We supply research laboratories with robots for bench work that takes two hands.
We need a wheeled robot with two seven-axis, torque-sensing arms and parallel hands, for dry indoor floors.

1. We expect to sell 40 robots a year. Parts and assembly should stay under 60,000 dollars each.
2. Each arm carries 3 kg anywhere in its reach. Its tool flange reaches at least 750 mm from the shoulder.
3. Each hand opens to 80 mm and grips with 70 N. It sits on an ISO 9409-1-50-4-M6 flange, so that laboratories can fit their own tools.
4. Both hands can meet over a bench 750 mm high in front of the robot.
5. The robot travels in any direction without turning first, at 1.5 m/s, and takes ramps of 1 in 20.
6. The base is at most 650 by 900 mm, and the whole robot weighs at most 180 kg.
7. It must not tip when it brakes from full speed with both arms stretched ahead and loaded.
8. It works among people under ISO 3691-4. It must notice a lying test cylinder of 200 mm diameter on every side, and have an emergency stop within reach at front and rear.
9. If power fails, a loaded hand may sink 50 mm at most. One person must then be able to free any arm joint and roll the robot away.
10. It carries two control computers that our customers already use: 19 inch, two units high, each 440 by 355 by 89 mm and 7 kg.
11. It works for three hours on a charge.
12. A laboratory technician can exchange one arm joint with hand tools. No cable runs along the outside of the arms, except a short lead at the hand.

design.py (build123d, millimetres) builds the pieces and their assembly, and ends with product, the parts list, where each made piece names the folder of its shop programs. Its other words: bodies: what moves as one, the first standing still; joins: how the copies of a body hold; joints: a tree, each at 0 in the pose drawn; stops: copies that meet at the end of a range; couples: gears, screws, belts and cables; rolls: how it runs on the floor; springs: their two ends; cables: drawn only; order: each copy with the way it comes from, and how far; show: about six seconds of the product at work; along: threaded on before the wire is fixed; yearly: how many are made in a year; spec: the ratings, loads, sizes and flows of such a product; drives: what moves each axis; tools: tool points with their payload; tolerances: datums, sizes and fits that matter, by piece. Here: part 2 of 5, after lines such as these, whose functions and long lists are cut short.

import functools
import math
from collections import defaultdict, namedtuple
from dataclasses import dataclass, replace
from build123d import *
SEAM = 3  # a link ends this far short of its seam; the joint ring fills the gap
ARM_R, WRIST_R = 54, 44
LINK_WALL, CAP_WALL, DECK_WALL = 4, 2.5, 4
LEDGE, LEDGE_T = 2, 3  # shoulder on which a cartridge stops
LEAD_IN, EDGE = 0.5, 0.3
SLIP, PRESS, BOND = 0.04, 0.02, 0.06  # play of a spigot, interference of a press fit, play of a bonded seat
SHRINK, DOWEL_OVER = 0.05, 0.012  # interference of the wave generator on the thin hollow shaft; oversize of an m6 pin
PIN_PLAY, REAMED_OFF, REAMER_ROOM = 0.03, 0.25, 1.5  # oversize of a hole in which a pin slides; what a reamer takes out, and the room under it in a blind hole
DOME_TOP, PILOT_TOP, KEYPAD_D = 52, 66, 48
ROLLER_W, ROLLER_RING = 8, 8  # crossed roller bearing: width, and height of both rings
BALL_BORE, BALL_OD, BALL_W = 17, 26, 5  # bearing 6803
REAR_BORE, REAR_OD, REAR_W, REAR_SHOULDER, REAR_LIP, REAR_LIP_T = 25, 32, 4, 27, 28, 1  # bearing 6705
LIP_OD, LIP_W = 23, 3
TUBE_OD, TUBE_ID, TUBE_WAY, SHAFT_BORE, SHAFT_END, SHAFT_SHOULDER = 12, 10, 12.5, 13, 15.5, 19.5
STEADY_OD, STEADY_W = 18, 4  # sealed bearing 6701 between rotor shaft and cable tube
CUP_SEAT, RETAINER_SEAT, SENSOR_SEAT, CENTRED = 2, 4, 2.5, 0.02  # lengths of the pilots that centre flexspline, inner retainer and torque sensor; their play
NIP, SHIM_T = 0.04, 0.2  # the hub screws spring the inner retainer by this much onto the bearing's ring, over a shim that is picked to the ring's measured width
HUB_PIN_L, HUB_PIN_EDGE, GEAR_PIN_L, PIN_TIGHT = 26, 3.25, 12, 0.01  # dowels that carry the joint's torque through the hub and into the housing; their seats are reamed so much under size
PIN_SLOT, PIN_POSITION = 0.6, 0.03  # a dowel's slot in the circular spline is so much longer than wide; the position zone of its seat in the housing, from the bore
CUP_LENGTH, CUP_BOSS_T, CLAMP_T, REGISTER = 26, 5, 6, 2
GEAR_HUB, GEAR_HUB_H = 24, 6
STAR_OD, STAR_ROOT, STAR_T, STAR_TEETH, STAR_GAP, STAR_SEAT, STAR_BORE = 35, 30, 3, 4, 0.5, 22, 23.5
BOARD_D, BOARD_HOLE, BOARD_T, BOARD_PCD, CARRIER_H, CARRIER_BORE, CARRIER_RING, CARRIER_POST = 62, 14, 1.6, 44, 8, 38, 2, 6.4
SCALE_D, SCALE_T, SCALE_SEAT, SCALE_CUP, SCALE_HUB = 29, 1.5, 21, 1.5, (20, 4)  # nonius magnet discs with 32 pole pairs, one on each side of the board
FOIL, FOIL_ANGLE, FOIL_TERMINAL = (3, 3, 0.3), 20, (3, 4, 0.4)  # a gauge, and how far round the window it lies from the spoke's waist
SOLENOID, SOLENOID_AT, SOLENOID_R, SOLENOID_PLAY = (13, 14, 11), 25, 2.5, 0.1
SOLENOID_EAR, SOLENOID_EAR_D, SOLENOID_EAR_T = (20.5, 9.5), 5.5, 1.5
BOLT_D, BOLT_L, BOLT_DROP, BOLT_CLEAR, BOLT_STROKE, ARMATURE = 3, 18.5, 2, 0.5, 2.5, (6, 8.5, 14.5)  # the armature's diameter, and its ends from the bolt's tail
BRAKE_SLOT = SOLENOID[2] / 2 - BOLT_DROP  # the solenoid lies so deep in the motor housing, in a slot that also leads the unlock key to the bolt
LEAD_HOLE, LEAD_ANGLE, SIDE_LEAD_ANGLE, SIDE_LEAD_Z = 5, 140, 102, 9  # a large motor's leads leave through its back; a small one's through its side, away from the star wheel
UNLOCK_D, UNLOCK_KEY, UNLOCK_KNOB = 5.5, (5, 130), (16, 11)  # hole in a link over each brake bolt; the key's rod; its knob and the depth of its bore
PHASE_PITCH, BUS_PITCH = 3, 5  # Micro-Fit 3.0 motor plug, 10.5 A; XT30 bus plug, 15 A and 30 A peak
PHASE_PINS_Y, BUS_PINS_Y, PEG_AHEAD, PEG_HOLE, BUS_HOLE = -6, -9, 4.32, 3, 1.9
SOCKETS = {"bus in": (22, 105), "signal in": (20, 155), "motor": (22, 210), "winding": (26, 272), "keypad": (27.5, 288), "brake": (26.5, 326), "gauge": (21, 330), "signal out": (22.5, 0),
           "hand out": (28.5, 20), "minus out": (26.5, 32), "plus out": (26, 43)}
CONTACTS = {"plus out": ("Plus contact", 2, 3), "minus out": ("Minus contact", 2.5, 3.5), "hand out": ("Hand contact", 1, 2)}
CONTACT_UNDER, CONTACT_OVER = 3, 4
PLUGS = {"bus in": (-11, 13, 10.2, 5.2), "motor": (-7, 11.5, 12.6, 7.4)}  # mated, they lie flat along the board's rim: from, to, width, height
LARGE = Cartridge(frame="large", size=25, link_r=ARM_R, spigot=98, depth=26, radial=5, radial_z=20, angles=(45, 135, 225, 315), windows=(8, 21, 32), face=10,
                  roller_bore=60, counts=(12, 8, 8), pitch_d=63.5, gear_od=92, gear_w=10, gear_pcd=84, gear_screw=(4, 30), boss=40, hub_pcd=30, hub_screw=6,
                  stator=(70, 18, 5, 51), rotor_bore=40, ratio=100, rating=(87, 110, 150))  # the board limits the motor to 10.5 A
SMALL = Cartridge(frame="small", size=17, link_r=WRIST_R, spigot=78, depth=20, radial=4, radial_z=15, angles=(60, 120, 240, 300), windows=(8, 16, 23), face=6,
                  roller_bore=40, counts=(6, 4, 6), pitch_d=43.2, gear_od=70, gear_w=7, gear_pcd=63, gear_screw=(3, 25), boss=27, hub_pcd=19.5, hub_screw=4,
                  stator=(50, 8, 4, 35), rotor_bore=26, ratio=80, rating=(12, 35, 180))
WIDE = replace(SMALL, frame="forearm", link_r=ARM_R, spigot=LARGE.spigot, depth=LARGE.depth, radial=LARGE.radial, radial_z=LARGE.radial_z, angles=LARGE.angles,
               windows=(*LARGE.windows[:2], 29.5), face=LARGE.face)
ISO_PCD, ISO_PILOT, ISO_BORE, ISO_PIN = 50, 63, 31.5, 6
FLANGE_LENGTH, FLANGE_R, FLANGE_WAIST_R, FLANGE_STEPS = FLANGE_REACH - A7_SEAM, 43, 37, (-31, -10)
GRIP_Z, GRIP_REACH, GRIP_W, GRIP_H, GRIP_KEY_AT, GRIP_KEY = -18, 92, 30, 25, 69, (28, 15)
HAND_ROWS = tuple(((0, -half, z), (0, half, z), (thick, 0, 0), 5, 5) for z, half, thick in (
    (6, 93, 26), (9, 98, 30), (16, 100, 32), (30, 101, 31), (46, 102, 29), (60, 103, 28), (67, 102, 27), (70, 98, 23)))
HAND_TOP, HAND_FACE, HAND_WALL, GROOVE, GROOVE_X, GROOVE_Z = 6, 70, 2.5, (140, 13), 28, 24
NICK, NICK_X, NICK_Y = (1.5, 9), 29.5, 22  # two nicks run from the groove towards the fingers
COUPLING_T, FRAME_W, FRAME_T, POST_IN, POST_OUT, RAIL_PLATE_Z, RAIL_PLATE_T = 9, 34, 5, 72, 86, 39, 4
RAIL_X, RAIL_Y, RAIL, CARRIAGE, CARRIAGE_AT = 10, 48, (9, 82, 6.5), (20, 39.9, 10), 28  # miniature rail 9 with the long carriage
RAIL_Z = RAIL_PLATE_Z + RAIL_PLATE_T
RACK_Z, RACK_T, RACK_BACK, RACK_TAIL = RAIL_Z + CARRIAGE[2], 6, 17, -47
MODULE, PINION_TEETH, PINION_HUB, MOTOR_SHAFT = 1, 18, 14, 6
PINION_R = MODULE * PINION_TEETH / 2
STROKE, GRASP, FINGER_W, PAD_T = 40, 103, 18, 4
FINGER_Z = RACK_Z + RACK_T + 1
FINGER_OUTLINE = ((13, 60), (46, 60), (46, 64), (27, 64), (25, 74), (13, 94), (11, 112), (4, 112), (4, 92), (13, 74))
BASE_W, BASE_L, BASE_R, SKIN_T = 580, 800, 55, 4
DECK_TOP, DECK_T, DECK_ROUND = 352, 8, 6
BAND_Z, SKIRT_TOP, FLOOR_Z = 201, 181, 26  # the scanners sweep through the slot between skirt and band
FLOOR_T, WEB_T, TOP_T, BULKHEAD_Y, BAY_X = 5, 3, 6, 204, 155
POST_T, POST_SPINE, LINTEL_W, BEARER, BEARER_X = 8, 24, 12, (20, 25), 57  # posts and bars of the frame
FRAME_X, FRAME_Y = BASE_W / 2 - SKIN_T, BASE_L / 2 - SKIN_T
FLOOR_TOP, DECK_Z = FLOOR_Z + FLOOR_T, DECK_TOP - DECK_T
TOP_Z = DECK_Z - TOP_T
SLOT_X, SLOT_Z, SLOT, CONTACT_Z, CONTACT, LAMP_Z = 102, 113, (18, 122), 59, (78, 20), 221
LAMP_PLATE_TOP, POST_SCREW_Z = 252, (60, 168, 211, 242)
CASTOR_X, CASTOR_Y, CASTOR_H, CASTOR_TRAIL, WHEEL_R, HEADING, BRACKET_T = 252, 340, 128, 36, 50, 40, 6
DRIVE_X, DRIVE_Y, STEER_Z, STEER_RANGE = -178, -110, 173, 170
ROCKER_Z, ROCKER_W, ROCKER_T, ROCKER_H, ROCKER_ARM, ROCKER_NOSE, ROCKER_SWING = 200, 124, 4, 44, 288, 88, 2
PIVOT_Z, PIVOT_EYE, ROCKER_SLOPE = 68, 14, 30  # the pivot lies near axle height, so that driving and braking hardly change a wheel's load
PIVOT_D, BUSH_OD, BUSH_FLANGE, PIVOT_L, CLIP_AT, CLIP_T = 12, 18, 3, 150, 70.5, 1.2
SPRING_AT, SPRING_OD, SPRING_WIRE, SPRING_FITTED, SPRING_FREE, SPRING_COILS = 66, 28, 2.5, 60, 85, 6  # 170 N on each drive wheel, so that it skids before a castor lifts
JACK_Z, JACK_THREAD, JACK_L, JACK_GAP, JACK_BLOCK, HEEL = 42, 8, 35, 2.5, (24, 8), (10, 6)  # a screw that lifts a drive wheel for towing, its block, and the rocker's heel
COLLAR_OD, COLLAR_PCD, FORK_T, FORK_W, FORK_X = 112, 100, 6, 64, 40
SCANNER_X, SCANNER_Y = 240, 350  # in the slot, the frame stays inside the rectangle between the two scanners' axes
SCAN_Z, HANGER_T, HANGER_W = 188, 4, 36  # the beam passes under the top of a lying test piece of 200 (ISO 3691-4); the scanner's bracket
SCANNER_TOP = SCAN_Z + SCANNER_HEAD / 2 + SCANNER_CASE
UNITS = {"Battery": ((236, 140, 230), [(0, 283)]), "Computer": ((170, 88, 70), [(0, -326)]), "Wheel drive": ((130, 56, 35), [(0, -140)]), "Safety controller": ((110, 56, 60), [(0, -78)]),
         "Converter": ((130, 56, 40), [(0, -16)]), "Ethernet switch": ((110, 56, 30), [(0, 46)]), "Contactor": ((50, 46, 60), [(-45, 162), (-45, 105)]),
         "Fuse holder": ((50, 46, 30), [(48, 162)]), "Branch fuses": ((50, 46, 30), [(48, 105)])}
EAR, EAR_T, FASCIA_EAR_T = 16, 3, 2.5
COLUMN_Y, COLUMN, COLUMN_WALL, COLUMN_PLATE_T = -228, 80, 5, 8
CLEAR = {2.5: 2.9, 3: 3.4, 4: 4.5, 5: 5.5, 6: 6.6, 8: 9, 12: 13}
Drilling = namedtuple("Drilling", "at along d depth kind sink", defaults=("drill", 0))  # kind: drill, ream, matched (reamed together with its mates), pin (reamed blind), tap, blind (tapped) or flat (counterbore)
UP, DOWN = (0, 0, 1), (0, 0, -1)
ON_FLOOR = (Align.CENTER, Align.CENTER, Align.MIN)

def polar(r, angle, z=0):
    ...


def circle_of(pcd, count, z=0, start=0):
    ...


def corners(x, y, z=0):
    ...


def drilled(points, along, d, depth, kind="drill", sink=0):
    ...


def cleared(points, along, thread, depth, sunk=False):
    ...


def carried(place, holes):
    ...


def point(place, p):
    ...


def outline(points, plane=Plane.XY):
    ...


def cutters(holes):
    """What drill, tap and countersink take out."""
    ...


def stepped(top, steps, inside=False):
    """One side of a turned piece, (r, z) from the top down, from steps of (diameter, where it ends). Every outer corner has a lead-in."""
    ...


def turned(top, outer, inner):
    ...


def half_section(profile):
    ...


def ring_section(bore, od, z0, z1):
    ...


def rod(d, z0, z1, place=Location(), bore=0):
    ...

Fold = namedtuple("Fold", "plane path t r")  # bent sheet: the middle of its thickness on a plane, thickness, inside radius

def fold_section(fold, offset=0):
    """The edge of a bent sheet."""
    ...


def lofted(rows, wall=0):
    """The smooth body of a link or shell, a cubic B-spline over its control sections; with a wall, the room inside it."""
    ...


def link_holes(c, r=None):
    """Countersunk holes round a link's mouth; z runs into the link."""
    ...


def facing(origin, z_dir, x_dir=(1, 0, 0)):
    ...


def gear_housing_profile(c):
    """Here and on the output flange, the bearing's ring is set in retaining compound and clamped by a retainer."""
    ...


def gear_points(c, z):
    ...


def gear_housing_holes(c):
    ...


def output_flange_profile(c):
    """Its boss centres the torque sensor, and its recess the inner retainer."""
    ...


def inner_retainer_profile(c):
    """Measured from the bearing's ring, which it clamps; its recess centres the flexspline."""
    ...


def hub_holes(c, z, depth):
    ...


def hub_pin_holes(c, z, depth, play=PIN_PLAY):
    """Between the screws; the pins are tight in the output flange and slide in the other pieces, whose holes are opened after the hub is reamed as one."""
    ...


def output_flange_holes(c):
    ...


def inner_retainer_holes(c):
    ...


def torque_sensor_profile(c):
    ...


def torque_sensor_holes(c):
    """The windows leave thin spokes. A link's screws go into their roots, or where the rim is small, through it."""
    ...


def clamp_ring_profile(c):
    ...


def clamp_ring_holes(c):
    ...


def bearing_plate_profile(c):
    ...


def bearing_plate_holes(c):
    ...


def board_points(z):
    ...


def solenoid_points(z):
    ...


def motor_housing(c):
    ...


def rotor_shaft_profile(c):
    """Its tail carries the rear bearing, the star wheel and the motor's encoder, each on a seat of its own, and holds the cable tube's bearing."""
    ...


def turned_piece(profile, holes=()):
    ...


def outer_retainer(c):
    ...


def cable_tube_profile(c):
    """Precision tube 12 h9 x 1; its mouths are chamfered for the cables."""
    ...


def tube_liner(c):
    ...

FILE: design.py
def make_star_wheel():
    with BuildPart() as wheel:
        with BuildSketch() as teeth:
            Circle(STAR_ROOT / 2)
            with PolarLocations(STAR_ROOT / 2, STAR_TEETH, 180 / STAR_TEETH):
                RectangleRounded(STAR_OD - STAR_ROOT, 4, 0.5)
            fillet(teeth.vertices().filter_by(lambda v: Vector(v).length < STAR_ROOT / 2 + 0.01), 0.5)
        extrude(amount=STAR_T)
        Hole(STAR_BORE / 2)
    return wheel.part


def make_large_tolerance_ring():
    """Lets the star wheel slip if the bolt falls in at speed."""
    return ring_piece(STAR_SEAT - 2 * PRESS, STAR_BORE + 2 * PRESS, 0, STAR_T)


def make_small_tolerance_ring():
    return make_large_tolerance_ring()


def make_board_carrier():
    """Holds the board on three posts, with room for the parts under it. Its ring is open at the solenoid, and notched for a large motor's leads."""
    with BuildPart() as carrier:
        revolve(ring_section(CARRIER_BORE, BOARD_D, CARRIER_H - CARRIER_RING, CARRIER_H))
        with BuildSketch():
            with Locations(*board_points(0)):
                Circle(CARRIER_POST / 2)
        extrude(amount=CARRIER_H)
        with BuildSketch():
            Rectangle(BOARD_D, 2 * SOLENOID_EAR[1] + SOLENOID_EAR_D + 1, align=(Align.MIN, Align.CENTER))
            with Locations(polar(LARGE.winding_r, LEAD_ANGLE)):
                Circle(LEAD_HOLE + 1)
        extrude(amount=CARRIER_H, mode=Mode.SUBTRACT)
        with Locations(*board_points(0)):
            Hole(CLEAR[2.5] / 2)
    return carrier.part


def socket_frame(name):
    """On the board's top, with x pointing outward."""
    r, angle = SOCKETS[name]
    return Rot(0, 0, angle) * Pos(r, 0, BOARD_T)


def socket(name, *at):
    return point(socket_frame(name), at)


def plug_pair(name):
    start, end, wide, high = PLUGS[name]
    with BuildPart() as pair:
        with Locations((0, (start + end) / 2)):
            Box(wide, end - start, high, align=ON_FLOOR)
        chamfer(pair.edges().filter_by(Axis.Y).group_by(Axis.Z)[-1], high / 3)
    return pair.part


def make_bus_connector():
    return plug_pair("bus in")


def make_phase_connector():
    return plug_pair("motor")


def contact_pair(name):
    """A spring socket through the board, with the wire's crimped pin in it."""
    hole = CONTACTS[name][2]
    with BuildPart() as pair:
        revolve(ring_section(0, hole - 0.1, -BOARD_T - CONTACT_UNDER, CONTACT_OVER))
        revolve(ring_section(0, hole + 0.6, 0, LEAD_IN))
    return pair.part


def make_plus_contact():
    return contact_pair("plus out")


def make_minus_contact():
    return contact_pair("minus out")


def make_hand_contact():
    return contact_pair("hand out")


def make_drive_board():
    with BuildPart() as board:
        Cylinder(BOARD_D / 2, BOARD_T, align=ON_FLOOR)
        Hole(BOARD_HOLE / 2)
        with Locations(*board_points(0)):
            Hole(1.35)
        for d, points in ((PEG_HOLE, [socket("motor", 0, PHASE_PINS_Y + PEG_AHEAD)]), (BUS_HOLE, [socket("bus in", s * BUS_PITCH / 2, BUS_PINS_Y) for s in (-1, 1)]),
                          *((hole, [socket(name, 0, 0)]) for name, (_, _, hole) in CONTACTS.items())):
            with Locations(*points):
                Hole(d / 2)
    return board.part


def ring_piece(bore, od, z0, z1):
    with BuildPart() as ring:
        revolve(ring_section(bore, od, z0, z1))
    return ring.part


def race(bore, od, wide, outer):
    """One ring of a sealed bearing; the rolling elements are drawn with the outer one."""
    split = bore + 0.33 * (od - bore)
    return ring_piece(split + 0.2, od, 0, wide) if outer else ring_piece(bore, split, 0, wide)


def grooved_race(bore, od, wide, outer):
    """The same for a bearing that a spring preloads: the row of balls runs in the inner ring's groove."""
    r, vee = (bore + 0.33 * (od - bore)) / 2 + 0.05 * outer, (od - bore) / 12
    far = (od if outer else bore) / 2
    with BuildPart() as ring:
        revolve(outline([(far, 0), (r, 0), (r, wide / 2 - vee), (r - vee, wide / 2), (r, wide / 2 + vee), (r, wide), (far, wide)], Plane.XZ))
    return ring.part


def roller_race(c, outer):
    middle = c.roller_bore + ROLLER_RING
    r, vee = middle / 2 + (0.05 if outer else -0.05), 1.5
    far = (c.roller_od if outer else c.roller_bore) / 2
    with BuildPart() as ring:
        revolve(outline([(far, 0), (r, 0), (r, ROLLER_W / 2 - vee), (r + vee, ROLLER_W / 2), (r, ROLLER_W / 2 + vee), (r, ROLLER_W), (far, ROLLER_W)], Plane.XZ))
    return ring.part


def circular_spline(c):
    """Its pilot centres it. The dowels take only the torque, in two radial slots that are ordered in line with the pilot's axis, symmetric within 0.02."""
    low = -c.gear_w - REGISTER
    with BuildPart() as spline:
        revolve(half_section(turned(REGISTER, [(c.register - SLIP, 0), (c.gear_od, low)], [(c.pitch_d + 0.1, -c.gear_w), (c.register, low)])))
        add(cutters(cleared(gear_points(c, 0), DOWN, c.gear_screw[0], -low)), mode=Mode.SUBTRACT)
        with BuildSketch():
            with PolarLocations(c.gear_pcd / 2, 2):
                SlotCenterToCenter(PIN_SLOT, c.pin + PIN_PLAY)
        extrude(amount=low, mode=Mode.SUBTRACT)
    return spline.part


def flexspline(c):
    r, boss, low, t = c.pitch_d / 2 - 0.2, (c.boss - CENTRED) / 2, -CUP_LENGTH - c.gear_w, 0.7
    return turned_piece(([(boss, 0), (boss, -3), (r - 2, -3), (r, -5), (r, low)],
                         [(TUBE_WAY / 2, 0), (TUBE_WAY / 2, -CUP_BOSS_T), (boss, -CUP_BOSS_T), (boss, -3 - t), (r - 2.3, -3 - t), (r - t, -5.3), (r - t, low)]),
                        hub_holes(c, 0, CUP_BOSS_T) + hub_pin_holes(c, 0, CUP_BOSS_T))


def gear_set_screw(c):
    return drilled([(SHAFT_END / 2 + 4, 0, c.gear_w - 1 + GEAR_HUB_H / 2)], (-1, 0, 0), 3, 4.5)


def wave_generator(c):
    with BuildPart() as plug:
        revolve(ring_section(SHAFT_END, c.pitch_d - 2.2, 0, c.gear_w - 1))
        revolve(ring_section(0.76 * c.pitch_d, 0.88 * c.pitch_d, c.gear_w / 2, c.gear_w), mode=Mode.SUBTRACT)
        revolve(ring_section(GEAR_HUB, 0.66 * c.pitch_d, 3, c.gear_w), mode=Mode.SUBTRACT)
        revolve(ring_section(SHAFT_END, GEAR_HUB, 0, c.gear_w - 1 + GEAR_HUB_H))
        add(cutters(gear_set_screw(c)), mode=Mode.SUBTRACT)
    return plug.part


def stator(c):
    od, stack, winding, bore = c.stator
    with BuildPart() as wound:
        revolve(ring_section(bore, od, 0, stack))
        revolve(ring_section(bore + 2, od - 4, -winding, stack + winding))
    return wound.part


BOLT_AT = Location((STAR_OD / 2 + BOLT_CLEAR + BOLT_L, 0, -BOLT_DROP), (0, -90, 0))


def make_brake_solenoid():
    """Round the bolt's axis, on two ears; z = 0 is the motor housing's back."""
    with BuildPart() as solenoid:
        with BuildSketch(Plane.XY.offset(BRAKE_SLOT)):
            with Locations((SOLENOID_AT, 0)):
                RectangleRounded(*SOLENOID[:2], SOLENOID_R)
        extrude(amount=-SOLENOID[2])
        with BuildSketch():
            for ear in solenoid_points(0):
                SlotCenterPoint((ear + Vector(SOLENOID_AT, ear.Y / 2)) / 2, ear, SOLENOID_EAR_D)
        extrude(amount=-SOLENOID_EAR_T)
        add(cutters(cleared(solenoid_points(-SOLENOID_EAR_T), UP, 2.5, SOLENOID_EAR_T)), mode=Mode.SUBTRACT)
        add([rod(BOLT_D + SLIP, 0, BOLT_L, BOLT_AT), rod(ARMATURE[0] + 0.2, ARMATURE[1], ARMATURE[2] + BOLT_STROKE, BOLT_AT)], mode=Mode.SUBTRACT)
    return solenoid.part


def make_brake_bolt():
    """Drawn pulled in; without current, the solenoid's spring drives it between the star wheel's teeth. Its tail is threaded for the unlock key."""
    with BuildPart() as bolt:
        Cylinder(BOLT_D / 2, BOLT_L, align=ON_FLOOR)
        chamfer(bolt.edges().filter_by(GeomType.CIRCLE), EDGE)
        add(rod(*ARMATURE))
    return bolt.part


UNLOCK_KEY_HOLES = drilled([(0, 0, 0)], UP, BOLT_D, 5, "blind", sink=4)


def make_unlock_key():
    with BuildPart() as key:
        Cylinder(UNLOCK_KEY[0] / 2, UNLOCK_KEY[1], align=ON_FLOOR)
        add(cutters(UNLOCK_KEY_HOLES), mode=Mode.SUBTRACT)
    return key.part


def make_key_knob():
    with BuildPart() as knob:
        Sphere(UNLOCK_KNOB[0] / 2)
        with Locations((0, 0, -UNLOCK_KNOB[0] / 2)):
            Cylinder((UNLOCK_KEY[0] + BOND) / 2, UNLOCK_KNOB[1], align=ON_FLOOR, mode=Mode.SUBTRACT)
    return knob.part


def strain_gauge(c):
    """It lies on the wall of a window, whose axis is z."""
    r, (long, high, t) = c.windows[1] / 2, FOIL
    with BuildPart() as foil:
        revolve(Rot(0, 0, -math.degrees(long / r) / 2) * ring_section(2 * (r - t), 2 * r, -high / 2, high / 2), revolution_arc=math.degrees(long / r))
    return foil.part


def make_large_strain_gauge():
    return strain_gauge(LARGE)


def make_small_strain_gauge():
    return strain_gauge(SMALL)


def make_gauge_terminal():
    with BuildPart() as pad:
        Box(*FOIL_TERMINAL, align=ON_FLOOR)
    return pad.part


def make_motor_encoder_ring():
    with BuildPart() as ring:
        revolve(ring_section(TUBE_OD + 3, SCALE_D, 0, SCALE_T))
        revolve(ring_section(SCALE_SEAT, SCALE_SEAT + 3, SCALE_T, SCALE_T + SCALE_CUP))
    return ring.part


SCALE_SET_SCREW = drilled([(SCALE_HUB[0] / 2, 0, SCALE_T + SCALE_HUB[1] / 2)], (-1, 0, 0), 3, 4.5)


def make_output_encoder_ring():
    with BuildPart() as ring:
        revolve(ring_section(TUBE_OD, SCALE_D, 0, SCALE_T))
        revolve(ring_section(TUBE_OD, SCALE_HUB[0], SCALE_T, SCALE_T + SCALE_HUB[1]))
        add(cutters(SCALE_SET_SCREW), mode=Mode.SUBTRACT)
    return ring.part


def make_lip_seal():
    with BuildPart() as seal:
        revolve(outline([(LIP_OD / 2 + 0.12, 0), (LIP_OD / 2 + 0.12, LIP_W), (LIP_OD / 2 - 1, LIP_W), (LIP_OD / 2 - 1, 1), (BALL_BORE / 2 + 1.2, 1), (BALL_BORE / 2 + 0.7, LIP_W),
                         (BALL_BORE / 2 - 0.2, LIP_W - 0.5), (BALL_BORE / 2 + 0.6, 0)], Plane.XZ))
    return seal.part


def make_rotor_bearing_inner():
    return race(BALL_BORE, BALL_OD, BALL_W, False)


def make_rotor_bearing_outer():
    return race(BALL_BORE, BALL_OD, BALL_W, True)


def make_rear_bearing_inner():
    return grooved_race(REAR_BORE, REAR_OD, REAR_W, False)


def make_rear_bearing_outer():
    return grooved_race(REAR_BORE, REAR_OD, REAR_W, True)


def make_tube_bearing_inner():
    return race(TUBE_OD, STEADY_OD, STEADY_W, False)


def make_tube_bearing_outer():
    return race(TUBE_OD, STEADY_OD, STEADY_W, True)


def make_large_gear_housing():
    return turned_piece(gear_housing_profile(LARGE), gear_housing_holes(LARGE))


def make_small_gear_housing():
    return turned_piece(gear_housing_profile(SMALL), gear_housing_holes(SMALL))


def make_forearm_gear_housing():
    return turned_piece(gear_housing_profile(WIDE), gear_housing_holes(WIDE))


def make_large_torque_sensor():
    return turned_piece(torque_sensor_profile(LARGE), torque_sensor_holes(LARGE))


def make_small_torque_sensor():
    return turned_piece(torque_sensor_profile(SMALL), torque_sensor_holes(SMALL))


def make_forearm_torque_sensor():
    return turned_piece(torque_sensor_profile(WIDE), torque_sensor_holes(WIDE))


def make_large_output_flange():
    return turned_piece(output_flange_profile(LARGE), output_flange_holes(LARGE))


def make_small_output_flange():
    return turned_piece(output_flange_profile(SMALL), output_flange_holes(SMALL))


def make_large_clamp_ring():
    return turned_piece(clamp_ring_profile(LARGE), clamp_ring_holes(LARGE))


def make_small_clamp_ring():
    return turned_piece(clamp_ring_profile(SMALL), clamp_ring_holes(SMALL))


def make_large_bearing_plate():
    return turned_piece(bearing_plate_profile(LARGE), bearing_plate_holes(LARGE))


def make_small_bearing_plate():
    return turned_piece(bearing_plate_profile(SMALL), bearing_plate_holes(SMALL))


def make_large_motor_housing():
    return motor_housing(LARGE)


def make_small_motor_housing():
    return motor_housing(SMALL)


def make_large_rotor_shaft():
    return turned_piece(rotor_shaft_profile(LARGE))


def make_small_rotor_shaft():
    return turned_piece(rotor_shaft_profile(SMALL))


def make_large_outer_retainer():
    return outer_retainer(LARGE)


def make_small_outer_retainer():
    return outer_retainer(SMALL)


def make_large_inner_retainer():
    return turned_piece(inner_retainer_profile(LARGE), inner_retainer_holes(LARGE))


def make_small_inner_retainer():
    return turned_piece(inner_retainer_profile(SMALL), inner_retainer_holes(SMALL))


def make_large_cable_tube():
    return turned_piece(cable_tube_profile(LARGE))


def make_small_cable_tube():
    return turned_piece(cable_tube_profile(SMALL))


def make_large_tube_liner():
    return tube_liner(LARGE)


def make_small_tube_liner():
    return tube_liner(SMALL)


def make_large_bearing_shim():
    return ring_piece(*LARGE.shim, 0, SHIM_T)


def make_small_bearing_shim():
    return ring_piece(*SMALL.shim, 0, SHIM_T)


def make_large_hub_pin():
    return dowel(LARGE.pin, HUB_PIN_L)


def make_small_hub_pin():
    return dowel(SMALL.pin, HUB_PIN_L)


def make_large_gear_pin():
    return dowel(LARGE.pin, GEAR_PIN_L)


def make_small_gear_pin():
    return dowel(SMALL.pin, GEAR_PIN_L)


def make_large_roller_outer():
    return roller_race(LARGE, True)


def make_small_roller_outer():
    return roller_race(SMALL, True)


def make_large_roller_inner():
    return roller_race(LARGE, False)


def make_small_roller_inner():
    return roller_race(SMALL, False)


def make_large_circular_spline():
    return circular_spline(LARGE)


def make_small_circular_spline():
    return circular_spline(SMALL)


def make_large_flexspline():
    return flexspline(LARGE)


def make_small_flexspline():
    return flexspline(SMALL)


def make_large_wave_generator():
    return wave_generator(LARGE)


def make_small_wave_generator():
    return wave_generator(SMALL)


def make_large_stator():
    return stator(LARGE)


def make_small_stator():
    return stator(SMALL)


def make_large_rotor():
    return ring_piece(LARGE.rotor_bore, LARGE.stator[3] - 1.2, 0, LARGE.stator[1] + 4)


def make_small_rotor():
    return ring_piece(SMALL.rotor_bore, SMALL.stator[3] - 1.2, 0, SMALL.stator[1] + 4)


# ================================================================ tool flange and hand
FLANGE_MOUTH = Pos(0, 0, -FLANGE_LENGTH)
FLANGE_FLOOR, FLANGE_ROOM = 12, 60
TOOL_FLANGE_PROFILE = turned(0, [(ISO_PILOT, FLANGE_STEPS[1]), (2 * FLANGE_WAIST_R, FLANGE_STEPS[0]), (2 * FLANGE_R, SEAM - FLANGE_LENGTH)],
                             [(ISO_BORE, -FLANGE_FLOOR), (FLANGE_ROOM, SMALL.depth - FLANGE_LENGTH), (SMALL.spigot, SEAM - FLANGE_LENGTH)])
FLANGE_RADIALS = carried(FLANGE_MOUTH, link_holes(SMALL, FLANGE_R))
SOCKET_D, SOCKET_FLANGE, SOCKET_TAIL, SOCKET_PLUG = 16, 20, 15, (14.5, 34)  # M12 A socket (IEC 61076-2-101) on an M16 x 1.5 panel thread
SOCKET_SEAT, SOCKET_Z, KEY_WAY_END = FLANGE_WAIST_R - 1.5, sum(FLANGE_STEPS) / 2, 56.5
KEY_WAYS = [Drilling(polar(FLANGE_WAIST_R, a, GRIP_Z), polar(-1, a), 3, 8) for a in (77, 103)]  # for the enabling keys' leads
TOOL_FLANGE_HOLES = (drilled(circle_of(ISO_PCD, 4), DOWN, 6, FLANGE_FLOOR, "tap") + drilled([polar(ISO_PCD / 2, 45)], DOWN, ISO_PIN, FLANGE_FLOOR, "ream") + FLANGE_RADIALS + KEY_WAYS
                     + drilled([(0, FLANGE_WAIST_R, GRIP_Z)], (0, -1, 0), 5, 8, "tap") + drilled([(0, -FLANGE_WAIST_R, SOCKET_Z)], (0, 1, 0), SOCKET_FLANGE + 0.5, FLANGE_WAIST_R - SOCKET_SEAT, "flat")
                     + drilled([(0, -SOCKET_SEAT, SOCKET_Z)], (0, 1, 0), SOCKET_D, 10, "tap"))


def make_tool_flange():
    return turned_piece(TOOL_FLANGE_PROFILE, TOOL_FLANGE_HOLES)


GRIP_SCREW = cleared([(0, FLANGE_WAIST_R + 6, GRIP_Z)], (0, -1, 0), 5, 8)


def make_guiding_grip():
    with BuildPart() as grip:
        with Locations((0, GRIP_REACH / 2, GRIP_Z)):
            Box(GRIP_W, GRIP_REACH, GRIP_H)
        fillet(grip.edges().filter_by(Axis.X).group_by(Axis.Y)[-1], 11)
        fillet(grip.faces().filter_by(Axis.X).edges(), 4)
        Cylinder(FLANGE_WAIST_R, 4 * GRIP_H, mode=Mode.SUBTRACT)
        with BuildSketch(Plane.YZ.offset(GRIP_W / 2), Plane.YZ.offset(-GRIP_W / 2)):
            with Locations((GRIP_KEY_AT, GRIP_Z)):
                RectangleRounded(GRIP_KEY[0] + 0.4, GRIP_KEY[1] + 0.4, 5)
        extrude(amount=4, both=True, mode=Mode.SUBTRACT)
        add(cutters(GRIP_SCREW + drilled([(0, GRIP_REACH, GRIP_Z)], (0, -1, 0), 9.5, GRIP_REACH - GRIP_SCREW[0].at.Y)), mode=Mode.SUBTRACT)
        add(cutters([h._replace(along=-h.along, depth=KEY_WAY_END - FLANGE_WAIST_R + 1) for h in KEY_WAYS]), mode=Mode.SUBTRACT)
    return grip.part


def make_enabling_key():
    with BuildPart() as key:
        with BuildSketch():
            RectangleRounded(*GRIP_KEY, 5)
        extrude(amount=5.5)
        fillet(key.edges().group_by(Axis.Z)[-1], 1.2)
    return key.part


def make_keypad():
    with BuildPart() as pad:
        revolve(outline([(0, -2), (KEYPAD_D / 2 + 2, -2), (KEYPAD_D / 2 + 2, 0), (KEYPAD_D / 2, 0), (KEYPAD_D / 2, CAP_WALL), (0, CAP_WALL)], Plane.XZ))
        with Locations((0, 0, CAP_WALL), *circle_of(30, 4, CAP_WALL)):
            Cylinder(5.5, 1, align=ON_FLOOR)
    return pad.part


def make_hand_socket():
    plug, long = SOCKET_PLUG
    return turned_piece((stepped(long, [(plug - 4, long - 12), (plug, 4), (SOCKET_FLANGE, 0), (SOCKET_D, -SOCKET_TAIL)]), [(0, long), (0, -SOCKET_TAIL)]))


COUPLING_PROFILE = turned(COUPLING_T, [(ISO_PILOT, 0), (ISO_BORE - SLIP, -4)], [(16, -4)])
HAND_BOLTS = circle_of(ISO_PCD, 2, COUPLING_T + FRAME_T, 90)
COUPLING_HOLES = cleared(circle_of(ISO_PCD, 2, COUPLING_T, 90), DOWN, 6, COUPLING_T) + drilled([polar(ISO_PCD / 2, 45, COUPLING_T)], DOWN, ISO_PIN - PRESS, COUPLING_T, "ream")


def make_hand_coupling():
    return turned_piece(COUPLING_PROFILE, COUPLING_HOLES)


POST_Y = (POST_IN + POST_OUT) / 2
POST_SCREWS = ((-11.5, POST_Y), (11.5, -POST_Y))  # beside the racks
FRAME_BOLTS = cleared(HAND_BOLTS, DOWN, 6, FRAME_T)
HAND_FRAME_HOLES = (FRAME_BOLTS + drilled([(0, 0, COUPLING_T + FRAME_T)], DOWN, 16, FRAME_T) + drilled([(*p, RAIL_PLATE_Z) for p in POST_SCREWS], DOWN, 4, 8.2, "blind")
                    + [Drilling(p, Vector(-math.copysign(1, p.X), 0, 0), 3, 7, "blind") for p in corners(FRAME_W / 2, POST_Y, GROOVE_Z)])


def make_hand_frame():
    with BuildPart() as frame:
        with Locations((0, 0, COUPLING_T)):
            Box(FRAME_W, 2 * POST_OUT, RAIL_PLATE_Z - COUPLING_T, align=ON_FLOOR)
        with Locations((0, 0, COUPLING_T + FRAME_T)):
            Box(2 * FRAME_W, 2 * POST_IN, RAIL_PLATE_Z, align=ON_FLOOR, mode=Mode.SUBTRACT)
        add(cutters(HAND_FRAME_HOLES), mode=Mode.SUBTRACT)
    return frame.part


RAIL_SCREWS = [Vector(RAIL_X, RAIL_Y + y, RAIL_Z) for y in (-30, -10, 10, 30)]
PLATE_SCREWS = cleared([(*p, RAIL_Z) for p in POST_SCREWS], DOWN, 4, RAIL_PLATE_T)
MOTOR_SCREWS = cleared([(11, -14, RAIL_Z), (-11, 14, RAIL_Z)], DOWN, 3, RAIL_PLATE_T)
RAIL_PLATE_HOLES = [h for turn in (0, 180) for h in carried(Rot(0, 0, turn), drilled(RAIL_SCREWS, DOWN, 3, RAIL_PLATE_T, "tap"))]


def make_rail_plate():
    with BuildPart() as plate:
        with BuildSketch(Plane.XY.offset(RAIL_PLATE_Z)):
            RectangleRounded(FRAME_W + 2, 2 * RAIL_Y + RAIL[1], 3)
            Circle(6, mode=Mode.SUBTRACT)
        extrude(amount=RAIL_PLATE_T)
        add(cutters(RAIL_PLATE_HOLES + PLATE_SCREWS + MOTOR_SCREWS), mode=Mode.SUBTRACT)
    return plate.part


GRIP_MOTOR_THREADS = drilled([h.at - Vector(0, 0, RAIL_PLATE_T) for h in MOTOR_SCREWS], DOWN, 3, 7)


def make_grip_motor():
    with BuildPart() as motor:
        with Locations((0, 0, RAIL_PLATE_Z - 11)):
            Box(32, 40, 22)
        with Locations(Location((4, 20, RAIL_PLATE_Z - 10.5), (-90, 0, 0))):
            Cylinder(10, 42, align=ON_FLOOR)
        add(cutters(GRIP_MOTOR_THREADS + drilled([(0, 0, RAIL_PLATE_Z)], DOWN, MOTOR_SHAFT + 0.1, 16)), mode=Mode.SUBTRACT)
    return motor.part


def make_grip_motor_shaft():
    with BuildPart() as shaft:
        revolve(ring_section(0, MOTOR_SHAFT - 0.02, RAIL_PLATE_Z - 15.9, RACK_Z + RACK_T))
        with Locations((MOTOR_SHAFT / 2, 0, RAIL_Z)):
            Box(1, MOTOR_SHAFT, 20, align=ON_FLOOR, mode=Mode.SUBTRACT)
    return shaft.part


PINION_PROFILE = ([(PINION_R + MODULE, RACK_Z + RACK_T), (PINION_R + MODULE, RACK_Z), (PINION_HUB / 2, RACK_Z), *stepped(RACK_Z, [(PINION_HUB, RAIL_Z + 1)])[2:]],
                  [(MOTOR_SHAFT / 2, RACK_Z + RACK_T), *stepped(RACK_Z, [(MOTOR_SHAFT, RAIL_Z + 1)], inside=True)[2:]])
PINION_HOLES = drilled([(PINION_HUB / 2, 0, RAIL_Z + 5.5)], (-1, 0, 0), 4, 5, "tap")


def make_pinion():
    base = PINION_R * math.cos(math.radians(20))
    involute = lambda r: math.tan(math.acos(min(base / r, 1))) - math.acos(min(base / r, 1))
    flank = [(r, math.degrees((math.pi * MODULE / 2 - 0.1) / (2 * PINION_R) + involute(PINION_R) - involute(r)))
             for r in (PINION_R - 1.25 * MODULE, base, PINION_R - 0.25 * MODULE, PINION_R, PINION_R + MODULE / 2, PINION_R + MODULE)]
    tooth = [(r, -a) for r, a in flank] + flank[::-1]
    with BuildPart() as pinion:
        revolve(half_section(PINION_PROFILE))
        with BuildSketch(Plane.XY.offset(RACK_Z)):
            Circle(PINION_R + 2 * MODULE)
            Polygon(*(polar(r, a + 360 * k / PINION_TEETH) for k in range(PINION_TEETH) for r, a in tooth), align=None, mode=Mode.SUBTRACT)
        extrude(amount=RACK_T, mode=Mode.SUBTRACT)
        add(cutters(PINION_HOLES), mode=Mode.SUBTRACT)
    return pinion.part


def make_finger_rail():
    with BuildPart() as rail:
        Box(*RAIL, align=ON_FLOOR)
        with Locations(*((0, p.Y - RAIL_Y, RAIL[2]) for p in RAIL_SCREWS)):
            CounterBoreHole(1.75, 3, 3.5)
    return rail.part


CARRIAGE_THREADS = drilled(corners(7.5, 8, CARRIAGE[2]), DOWN, 3, 3)

def make_finger_carriage():
    with BuildPart() as carriage:
        with Locations((0, 0, 2)):
            Box(*CARRIAGE[:2], CARRIAGE[2] - 2, align=ON_FLOOR)
        Box(RAIL[0] + 0.1, RAIL[1], RAIL[2] + 0.05, align=ON_FLOOR, mode=Mode.SUBTRACT)
        add(cutters(CARRIAGE_THREADS), mode=Mode.SUBTRACT)
    return carriage.part


RACK_PAD = (-7, 21.5, 13, 46)  # x and y, from the finger's gripping face
RACK_GAPS = [k * math.pi * MODULE - STROKE for k in range(-1, 15)]
RACK_SCREWS = cleared([Vector(RAIL_X + h.at.X, CARRIAGE_AT + h.at.Y, RACK_Z + 3.5) for h in CARRIAGE_THREADS], DOWN, 3, 3.5)
FINGER_HOLES = cleared([(-3, y, FINGER_Z + 4) for y in (33, 41)], DOWN, 3, 4, sunk=True)
RACK_HOLES = (drilled([(h.at.X, h.at.Y, FINGER_Z) for h in RACK_SCREWS], DOWN, 6, 3.5, "flat") + RACK_SCREWS
              + drilled([(h.at.X, h.at.Y, FINGER_Z) for h in FINGER_HOLES], DOWN, 3, RACK_T + 1, "tap"))


def make_rack():
    x0, x1, y0, y1 = RACK_PAD
    tip, root = PINION_R - MODULE, PINION_R + 1.25 * MODULE
    wide = lambda x: math.pi * MODULE / 4 + (PINION_R - x) * math.tan(math.radians(20))
    with BuildPart() as rack:
        extrude(outline([(x0, y0), (x1, y0), (x1, y1), (x0, y1)], Plane.XY.offset(RACK_Z)), FINGER_Z - RACK_Z, dir=UP)
        extrude(outline([(tip, RACK_TAIL), (RACK_BACK, RACK_TAIL), (RACK_BACK, y0), (tip, y0)], Plane.XY.offset(RACK_Z)), RACK_T, dir=UP)
        with BuildSketch(Plane.XY.offset(RACK_Z)):
            with Locations(*((0, y) for y in RACK_GAPS)):
                Polygon((tip, -wide(tip)), (root, -wide(root)), (root, wide(root)), (tip, wide(tip)), align=None)
        extrude(amount=RACK_T, mode=Mode.SUBTRACT)
        add(cutters(RACK_HOLES), mode=Mode.SUBTRACT)
    return rack.part


def make_finger():
    with BuildPart() as finger:
        with BuildSketch(Plane.YZ) as side:
            Polygon(*FINGER_OUTLINE, align=None)
            fillet(side.vertices().filter_by(lambda v: 70 < v.Y < 100), 10)
            fillet(side.vertices().sort_by_distance((*FINGER_OUTLINE[3], 0))[0], 2.5)
            fillet(side.vertices().group_by(Axis.Y)[-1].sort_by(Axis.X)[-1], 1.5)
        extrude(amount=FINGER_W / 2, both=True)
        add(cutters(FINGER_HOLES), mode=Mode.SUBTRACT)
    return finger.part


def make_finger_pad():
    with BuildPart() as pad:
        with BuildSketch():
            RectangleRounded(FINGER_W, FINGER_W, 2)
        extrude(amount=PAD_T)
    return pad.part


SHELL_SCREWS = cleared([(FRAME_W / 2 + 4, y, GROOVE_Z) for y in (-POST_Y, POST_Y)], (-1, 0, 0), 3, 4)
HAND_LEAD_Y = -91


def make_hand_shell():
    inside = Solid.make_box(80, 240, HAND_FACE - HAND_TOP - 2 * HAND_WALL, Plane((-40, -120, HAND_TOP + HAND_WALL)))
    bosses = [rod(10, -4, 20, facing(h.at, -h.along, UP)) for h in SHELL_SCREWS]
    bosses.append(Solid.make_box(10, GROOVE[0] + 4, GROOVE[1] + 4, Plane((GROOVE_X - 2, -GROOVE[0] / 2 - 2, GROOVE_Z - 2 - GROOVE[1] / 2))))
    with BuildPart() as shell:
        add(lofted(HAND_ROWS))
        add((lofted(HAND_ROWS, HAND_WALL) & inside).cut(*bosses), mode=Mode.SUBTRACT)
        split(bisect_by=Plane.YZ.offset(0.1))
        Cylinder(ISO_PILOT / 2 + 0.5, COUPLING_T + 0.5, align=ON_FLOOR, mode=Mode.SUBTRACT)
        with Locations((0, HAND_LEAD_Y, HAND_TOP), (0, -HAND_LEAD_Y, HAND_TOP)):
            Cylinder(2.5, 10, mode=Mode.SUBTRACT)
        with Locations((0, 0, HAND_FACE)):
            Box(FINGER_W + 1, 2 * (STROKE + 29), 4 * HAND_WALL, mode=Mode.SUBTRACT)
        with BuildSketch(Plane.YZ.offset(GROOVE_X)):
            with Locations((0, GROOVE_Z)):
                RectangleRounded(*GROOVE, 3)
        extrude(amount=5, mode=Mode.SUBTRACT)
        with BuildSketch(Plane.YZ.offset(NICK_X)):
            with Locations(*((s * NICK_Y, GROOVE_Z + GROOVE[1] / 2) for s in (-1, 1))):
                Rectangle(*NICK, align=(Align.CENTER, Align.MIN))
        extrude(amount=5, mode=Mode.SUBTRACT)
        add(cutters(SHELL_SCREWS) + [rod(6.2, 0, 20, facing(h.at, -h.along, UP)) for h in SHELL_SCREWS], mode=Mode.SUBTRACT)
    return shell.part


# ================================================================ chassis; what stands at both ends or sides is drawn once and turned by 180 degrees
HALF_TURNS = (Rot(0, 0, 0), Rot(0, 0, 180))
AHEAD, ASTERN = (0, -1, 0), (0, 1, 0)


def across(y):
    """The upright plane at y, with x to the right and z up; it faces forward."""
    return Plane.XZ.offset(-y)


def windows(spans, plane=Plane.XY, r=12):
    faces = [Pos((x0 + x1) / 2, (y0 + y1) / 2) * Face.make_rect(abs(x1 - x0), abs(y1 - y0)) for x0, x1, y0, y1 in spans]
    return [plane.location * f.fillet_2d(r, f.vertices()) for f in faces]


def ear_points(wide, z=0):
    return circle_of(wide + EAR, 2, z)


FLOOR_HOLES = [h for size, places in UNITS.values() for at in places for h in carried(Pos(at), drilled(ear_points(size[0], FLOOR_T), DOWN, 5, FLOOR_T, "tap"))]


def make_floor_plate():
    with BuildPart() as plate:
        with BuildSketch():
            Rectangle(2 * FRAME_X, 2 * (BULKHEAD_Y + WEB_T))
            Rectangle(2 * BAY_X, 2 * FRAME_Y)
            with Locations((DRIVE_X, DRIVE_Y), (-DRIVE_X, -DRIVE_Y)):
                Circle(66, mode=Mode.SUBTRACT)
        extrude(amount=FLOOR_T)
        add(cutters(FLOOR_HOLES), mode=Mode.SUBTRACT)
    return plate.part


COLUMN_BOLTS = [Vector(x, COLUMN_Y + y) for x in (-BEARER_X, BEARER_X) for y in (-32, 0, 32)]
DECK_SCREWS = [Vector(s * x, y) for s in (-1, 1) for x, y in ((225, -335), (100, 100), (200, 335))]
BOX_DUCT = drilled([(x, -12, DECK_T) for x in (-185, -135, -45, 0, 45, 135, 185)], DOWN, 36, DECK_T)  # cables in the middle, air for the controllers beside them


def raised(points, z):
    return [Vector(p.X, p.Y, z) for p in points]


TOP_FRAME_HOLES = drilled(raised(DECK_SCREWS, TOP_T), DOWN, 5, TOP_T, "tap")


def make_top_frame():
    openings = [(-93, 93, -170, 190), (-146, 146, 217, 377), (-146, 146, -377, -278), *((s * 110, s * 266, -201, 201) for s in (-1, 1)),
                *((s * 165, s * 268, t * 225, t * 326) for s in (-1, 1) for t in (-1, 1))]
    with BuildPart() as frame:
        with BuildSketch():
            RectangleRounded(2 * FRAME_X, 2 * FRAME_Y, BASE_R - SKIN_T + 1)
        extrude(amount=TOP_T)
        extrude(windows(openings, r=6), TOP_T, mode=Mode.SUBTRACT)
        add(cutters(TOP_FRAME_HOLES + cleared(raised(COLUMN_BOLTS, TOP_T), DOWN, 8, TOP_T)), mode=Mode.SUBTRACT)
    return frame.part


# End plates and lamp plates are screwed to the teeth of the posts, so that battery and computer slide out; the column is bolted to two bearers between a lintel and the front bulkhead
POST_X, POST_FACE = BAY_X - BRACKET_T - POST_T / 2, WEB_T - FRAME_Y
LINTEL_L, BEARER_L = 2 * POST_X - POST_T, 200
END_PLATE_SCREWS, LAMP_PLATE_SCREWS = (cleared([(s * POST_X, -FRAME_Y, z) for s in (-1, 1) for z in heights], ASTERN, 4, WEB_T, sunk=True) for heights in (POST_SCREW_Z[:2], POST_SCREW_Z[2:]))
HANGER_SCREWS = cleared([(-POST_X - POST_T / 2 - HANGER_T, POST_SPINE / 2 - SCANNER_Y, SCANNER_TOP + z) for z in (22, 42)], (1, 0, 0), 5, HANGER_T)
POST_HOLES = (drilled([(0, POST_FACE, z) for z in POST_SCREW_Z], ASTERN, 4, 10, "blind")
              + drilled([(-POST_T / 2, h.at.Y, h.at.Z) for h in HANGER_SCREWS], (1, 0, 0), 5, POST_T, "tap"))
BEARER_HOLES = drilled([(0, -BEARER[1] / 2, p.Y - POST_FACE - LINTEL_W) for p in COLUMN_BOLTS[:3]], ASTERN, 8, 16, "blind")


def bar(size, length, holes=()):
    with BuildPart() as piece:
        with BuildSketch():
            Rectangle(*size)
        extrude(amount=length)
        if holes:
            add(cutters(holes), mode=Mode.SUBTRACT)
    return piece.part


def make_end_post():
    gaps = (POST_SCREW_Z[0] + 12, POST_SCREW_Z[1] - 12), (SKIRT_TOP, BAND_Z), (LAMP_PLATE_TOP, TOP_Z - BEARER[1] - 8)
    with BuildPart() as post:
        with BuildSketch(Plane.YZ):
            with Locations((POST_FACE, FLOOR_TOP)):
                Rectangle(POST_SPINE - SCANNER_Y - POST_FACE, TOP_Z - FLOOR_TOP, align=Align.MIN)
        extrude(amount=POST_T / 2, both=True)
        extrude(windows([(-BASE_L / 2, -SCANNER_Y, *gap) for gap in gaps], Plane.YZ, 4), POST_T, both=True, mode=Mode.SUBTRACT)
        add(cutters(POST_HOLES), mode=Mode.SUBTRACT)
    return post.part


def make_lintel():
    return bar((LINTEL_W, BEARER[1]), LINTEL_L)


def make_column_bearer():
    return bar(BEARER, BEARER_L, BEARER_HOLES)


SEAT_Z = ROCKER_Z + ROCKER_T + SPRING_FITTED
NEAR_Y, FAR_Y = -BULKHEAD_Y - DRIVE_Y, BULKHEAD_Y - DRIVE_Y  # the bulkheads, from a steering axis
SEAT_SCREWS = cleared([(x, NEAR_Y + ROCKER_T, SEAT_Z + 40) for x in (-16, 16)], AHEAD, 6, ROCKER_T)
JACK_X = (ROCKER_T - ROCKER_W) / 2  # behind the outer cheek, where a key reaches it through the wheel arch
JACK_SCREW = cleared([(JACK_X, ROCKER_ARM + HEEL[0] + JACK_GAP + JACK_L, JACK_Z)], AHEAD, JACK_THREAD, 0)
JACK_BLOCK_HOLES = drilled([(0, 0, JACK_BLOCK[1])], DOWN, JACK_THREAD, JACK_BLOCK[1], "tap")
BULKHEAD_HOLES = cleared([(DRIVE_X + h.at.X, 0, h.at.Z) for h in SEAT_SCREWS], AHEAD, 6, WEB_T) + cleared([(-DRIVE_X - JACK_X, 0, JACK_Z)], AHEAD, JACK_THREAD, WEB_T)


def web(corners_xz, openings, holes):
    """An upright plate of the chassis, with its inner face on y = 0."""
    with BuildPart() as plate:
        extrude(outline(corners_xz, Plane.XZ), WEB_T, dir=AHEAD)
        extrude(windows(openings, Plane.XZ, 4), WEB_T, mode=Mode.SUBTRACT)
        add(cutters(holes), mode=Mode.SUBTRACT)
    return plate.part


def both_sides(points):
    return [*points, *((-x, y) for x, y in points[::-1])]


def make_bulkhead():
    half = FRAME_X - WEB_T
    notch = [(BEARER_X + s * (BEARER[0] / 2 + 0.3), TOP_Z - k * BEARER[1]) for s, k in ((1, 0), (1, 1), (-1, 1), (-1, 0))]
    slot = [(half, SKIRT_TOP), (SCANNER_X, SKIRT_TOP), (SCANNER_X, BAND_Z), (half, BAND_Z)]
    return web(both_sides([(half, FLOOR_TOP), *slot, (half, TOP_Z), *notch]), [(-130, 130, 90, 300), (170, 260, 225, 300), (-225, -165, 140, 168)], BULKHEAD_HOLES)


BAND_SCREW_Z, SKIRT_SCREW_Z, END_SCREW_X, SIDE_SCREW_Y = 223, 165, 128, 25
SIDE_PLATE_HOLES, SIDE_RAIL_HOLES = (drilled([(x, 0, z) for x in (-SIDE_SCREW_Y, SIDE_SCREW_Y)], AHEAD, 3, WEB_T, "tap") for z in (SKIRT_SCREW_Z, BAND_SCREW_Z))
SIDE_HALF = BULKHEAD_Y + WEB_T


def make_side_plate():
    pin_way = drilled([(-DRIVE_Y - ROCKER_ARM, 0, PIVOT_Z)], AHEAD, PIVOT_D + 4, WEB_T)
    return web(both_sides([(SIDE_HALF, FLOOR_TOP), (SIDE_HALF, SKIRT_TOP)]), [(-155, 175, 55, 145)], SIDE_PLATE_HOLES + pin_way)


def make_side_rail():
    return web(both_sides([(SIDE_HALF, BAND_Z), (SIDE_HALF, TOP_Z)]), [(-175, 175, 242, 315)], SIDE_RAIL_HOLES)


# Bought units behind an end plate or lamp plate: nose (width, height, length), body (width, height, depth), places
FASCIA = {"Depth camera": ((90, 16, WEB_T), (96, 24, 18), [facing((x, -FRAME_Y + WEB_T, SLOT_Z), ASTERN, UP) for x in (-SLOT_X, SLOT_X)]),
          "Charging contact": ((CONTACT[0] - 2, CONTACT[1] - 2, 6), (80, 28, 16), [facing((0, -FRAME_Y + WEB_T, CONTACT_Z), ASTERN)]),
          "Signal lamp": ((52, 14, 6), (56, 22, 14), [facing((0, -FRAME_Y + WEB_T, LAMP_Z), ASTERN)])}
UNDER_SLOT, OVER_SLOT = ("Depth camera", "Charging contact"), ("Signal lamp",)


def fascia_holes(units, screws, skin_z):
    ears = [h for name in units for place in FASCIA[name][2] for h in carried(place, drilled(ear_points(FASCIA[name][1][0]), DOWN, 3, WEB_T, "tap"))]
    return carried(Pos(0, -POST_FACE), screws + ears) + drilled([(x, 0, skin_z) for x in (-END_SCREW_X, END_SCREW_X)], AHEAD, 3, WEB_T, "tap")


END_PLATE_HOLES, LAMP_PLATE_HOLES = fascia_holes(UNDER_SLOT, END_PLATE_SCREWS, SKIRT_SCREW_Z), fascia_holes(OVER_SLOT, LAMP_PLATE_SCREWS, BAND_SCREW_Z)


def fascia_plate(units, z0, z1, holes):
    openings = []
    for (w, h, _), _, places in map(FASCIA.get, units):
        for place in places:
            a, b = point(place, (-w / 2 - 0.5, -h / 2 - 0.5, 0)), point(place, (w / 2 + 0.5, h / 2 + 0.5, 0))
            openings.append((a.X, b.X, a.Z, b.Z))
    return web(both_sides([(BAY_X, z0), (BAY_X, z1)]), openings, holes)


def make_end_plate():
    return fascia_plate(UNDER_SLOT, FLOOR_TOP, SKIRT_TOP, END_PLATE_HOLES)


def make_lamp_plate():
    return fascia_plate(OVER_SLOT, BAND_Z, LAMP_PLATE_TOP, LAMP_PLATE_HOLES)


SCANNER_AT = facing((-SCANNER_X, -SCANNER_Y, SCANNER_TOP), DOWN)
SCANNER_SCREWS = cleared(circle_of(40, 2, -HANGER_T), UP, 5, HANGER_T)
HANGER_X, HANGER_Z = -POST_X - (POST_T + HANGER_T) / 2, SCANNER_TOP + HANGER_T / 2
HANGER_FOLD = Fold(across(POST_SPINE - SCANNER_Y), [(-SCANNER_X - 30, HANGER_Z), (HANGER_X, HANGER_Z), (HANGER_X, HANGER_SCREWS[-1].at.Z + 10)], HANGER_T, HANGER_T)
CASTOR_SPAN, WELL_Y = FRAME_Y - BULKHEAD_Y - 2 * WEB_T, (FRAME_Y + BULKHEAD_Y) / 2
CASTOR_FOLD = Fold(Plane.XZ, [(BAY_X - CASTOR_X - BRACKET_T / 2, FLOOR_TOP), (BAY_X - CASTOR_X - BRACKET_T / 2, CASTOR_H + BRACKET_T / 2), (28, CASTOR_H + BRACKET_T / 2)], BRACKET_T, 10)


def make_scanner_bracket():
    with BuildPart() as bracket:
        extrude(fold_section(HANGER_FOLD), HANGER_W, dir=AHEAD)
        add(cutters(HANGER_SCREWS + carried(SCANNER_AT, SCANNER_SCREWS)), mode=Mode.SUBTRACT)
    return bracket.part


def make_castor_bracket():
    """It serves left and right; the castor goes in the hole nearer to the base's end."""
    with BuildPart() as bracket:
        extrude(fold_section(CASTOR_FOLD), CASTOR_SPAN / 2, both=True)
        fillet(bracket.edges().filter_by(Axis.Z).group_by(Axis.X)[-1], 45)
        add(cutters(cleared([(0, s * (CASTOR_Y - WELL_Y), CASTOR_H + BRACKET_T) for s in (-1, 1)], DOWN, 12, BRACKET_T)), mode=Mode.SUBTRACT)
    return bracket.part


PIVOT = Vector(0, ROCKER_ARM, PIVOT_Z)


def on_slope(over, z):
    """The place (y, z) at this height on the rocker's slope, in the plane that passes so far over the pivot."""
    slope = math.radians(ROCKER_SLOPE)
    return ROCKER_ARM + over / math.sin(slope) - (z - PIVOT_Z) / math.tan(slope), z


ROCKER_FOLD = Fold(Plane.YZ, [(-ROCKER_NOSE, ROCKER_Z + ROCKER_T / 2), *(on_slope(PIVOT_EYE - ROCKER_T / 2, z) for z in (ROCKER_Z + ROCKER_T / 2, PIVOT_Z + 24))], ROCKER_T, ROCKER_T)
BUSH_SEAT = drilled([PIVOT + Vector(ROCKER_T / 2, 0)], (-1, 0, 0), BUSH_OD, ROCKER_T, "ream")
COLLAR_SCREWS = cleared(circle_of(COLLAR_PCD, 4, ROCKER_Z + ROCKER_T, 45), DOWN, 5, ROCKER_T)


def make_rocker():
    with BuildPart() as rocker:
        extrude(fold_section(ROCKER_FOLD), ROCKER_W / 2 - ROCKER_T, both=True)
        add(cutters(COLLAR_SCREWS + drilled([(0, 0, ROCKER_Z + ROCKER_T)], DOWN, SMALL.spigot - 2, ROCKER_T)), mode=Mode.SUBTRACT)
    return rocker.part


def make_rocker_cheek():
    top, eye, front = ROCKER_Z + ROCKER_T, Vector(ROCKER_ARM, PIVOT_Z), -COLLAR_OD / 2
    with BuildPart() as cheek:
        with BuildSketch(Plane.YZ):
            with BuildLine():
                sides = Polyline(eye + polar(PIVOT_EYE, 90 - ROCKER_SLOPE), on_slope(PIVOT_EYE, top), (front, top), (front, top - ROCKER_H / 2), (-front, top - ROCKER_H),
                                 eye - Vector(3 * PIVOT_EYE, 0), (ROCKER_ARM - HEEL[0], JACK_Z - HEEL[1]), *((ROCKER_ARM + HEEL[0], JACK_Z + s * HEEL[1]) for s in (-1, 1)),
                                 eye + polar(PIVOT_EYE, -12))
                ThreePointArc(sides @ 1, eye + polar(PIVOT_EYE, ROCKER_SLOPE), sides @ 0)
            make_face()
        extrude(amount=ROCKER_T / 2, both=True)
        add(cutters(BUSH_SEAT), mode=Mode.SUBTRACT)
    return cheek.part


CLEVIS_X = ROCKER_W / 2 + BUSH_FLANGE + 0.8 + ROCKER_T / 2
CLEVIS_FOLD = Fold(Plane.XY.offset(PIVOT.Z), [(-CLEVIS_X, ROCKER_ARM - PIVOT_EYE), (-CLEVIS_X, FAR_Y - ROCKER_T / 2), (CLEVIS_X, FAR_Y - ROCKER_T / 2), (CLEVIS_X, ROCKER_ARM - PIVOT_EYE)], ROCKER_T, ROCKER_T)
CLEVIS_HOLES = [Drilling(PIVOT + Vector(s * (CLEVIS_X + ROCKER_T / 2), 0), Vector(-s, 0), PIVOT_D, ROCKER_T, "ream") for s in (-1, 1)]


def make_rocker_bracket():
    with BuildPart() as bracket:
        extrude(fold_section(CLEVIS_FOLD), PIVOT_D, both=True)
        add(cutters(CLEVIS_HOLES), mode=Mode.SUBTRACT)
    return bracket.part


def swing_at(y):
    return round((ROCKER_ARM - y) * math.sin(math.radians(ROCKER_SWING)), 1)


def make_rocker_stop():
    with BuildPart() as stop:
        Box(60, 20, TOP_T, align=(Align.CENTER, Align.MIN, Align.MIN))
    return stop.part


def make_jack_block():
    return bar((JACK_BLOCK[0], 2 * (JACK_Z - FLOOR_TOP)), JACK_BLOCK[1], JACK_BLOCK_HOLES)


SEAT_FOLD = Fold(Plane.YZ, [(NEAR_Y + ROCKER_T / 2, SEAT_Z + 54), (NEAR_Y + ROCKER_T / 2, SEAT_Z + ROCKER_T / 2), (18 - SPRING_AT, SEAT_Z + ROCKER_T / 2)], ROCKER_T, ROCKER_T)
GUIDE_SCREW = cleared([(0, -SPRING_AT, SEAT_Z + ROCKER_T)], DOWN, 6, ROCKER_T)
GUIDE_LENGTH = SPRING_FITTED - swing_at(-SPRING_AT - 10)
SPRING_GUIDE_PROFILE = (stepped(0, [(20, -GUIDE_LENGTH)]), [(0, 0), (0, -GUIDE_LENGTH)])
SPRING_GUIDE_HOLES = drilled([(0, 0, 0)], DOWN, 6, 15, "blind")


def make_spring_seat():
    with BuildPart() as seat:
        extrude(fold_section(SEAT_FOLD), 28, both=True)
        add(cutters(SEAT_SCREWS + GUIDE_SCREW), mode=Mode.SUBTRACT)
    return seat.part


def make_spring_guide():
    return turned_piece(SPRING_GUIDE_PROFILE, SPRING_GUIDE_HOLES)


def make_rocker_spring():
    return ring_piece(SPRING_OD - 2 * SPRING_WIRE, SPRING_OD, 0, SPRING_FITTED)


def make_rocker_bush():
    return turned_piece(turned(BUSH_FLANGE, [(BUSH_OD + 6, 0), (BUSH_OD + 2 * PRESS, -9)], [(PIVOT_D, -9)]))


def dowel(d, length):
    with BuildPart() as pin:
        Cylinder((d + DOWEL_OVER) / 2, length, align=ON_FLOOR)
        chamfer(pin.edges().filter_by(GeomType.CIRCLE), LEAD_IN)
    return pin.part


def make_rocker_pin():
    with BuildPart() as pin:
        Cylinder((PIVOT_D - SLIP) / 2, PIVOT_L)
        chamfer(pin.edges().filter_by(GeomType.CIRCLE), LEAD_IN)
        for s in (-1, 1):
            revolve(ring_section(10, PIVOT_D, s * CLIP_AT, s * (CLIP_AT + CLIP_T + 0.05)), mode=Mode.SUBTRACT)
    return pin.part


def make_rocker_clip():
    with BuildPart() as clip:
        with BuildSketch():
            Circle(10)
            Circle(5, mode=Mode.SUBTRACT)
            Rectangle(10, 8.7, align=(Align.MIN, Align.CENTER), mode=Mode.SUBTRACT)
        extrude(amount=CLIP_T)
    return clip.part


def make_flange_pin():
    return dowel(ISO_PIN, 16)


COLLAR_H = ROCKER_Z - STEER_Z
STEERING_COLLAR_PROFILE = turned(COLLAR_H, [(COLLAR_OD, COLLAR_H - 6), (2 * WRIST_R, SEAM)], [(SMALL.spigot - 2 * LEDGE, SMALL.depth), (SMALL.spigot, SEAM)])
STEERING_COLLAR_HOLES = link_holes(SMALL) + drilled(circle_of(COLLAR_PCD, 4, COLLAR_H, 45), DOWN, 5, 6, "tap")


def make_steering_collar():
    return turned_piece(STEERING_COLLAR_PROFILE, STEERING_COLLAR_HOLES)


FORK_TOP = STEER_Z - FLANGE_LENGTH
FORK_FOLD = Fold(Plane.XZ, [(-FORK_W / 2, FORK_TOP - FORK_T / 2), (FORK_X + FORK_T / 2, FORK_TOP - FORK_T / 2), (FORK_X + FORK_T / 2, WHEEL_R - 24)], FORK_T, 8)
FORK_BOLTS = cleared(circle_of(ISO_PCD, 4, FORK_TOP - FORK_T, 45), UP, 6, FORK_T)
HUB = facing((0, 0, WHEEL_R), (1, 0, 0), ASTERN)
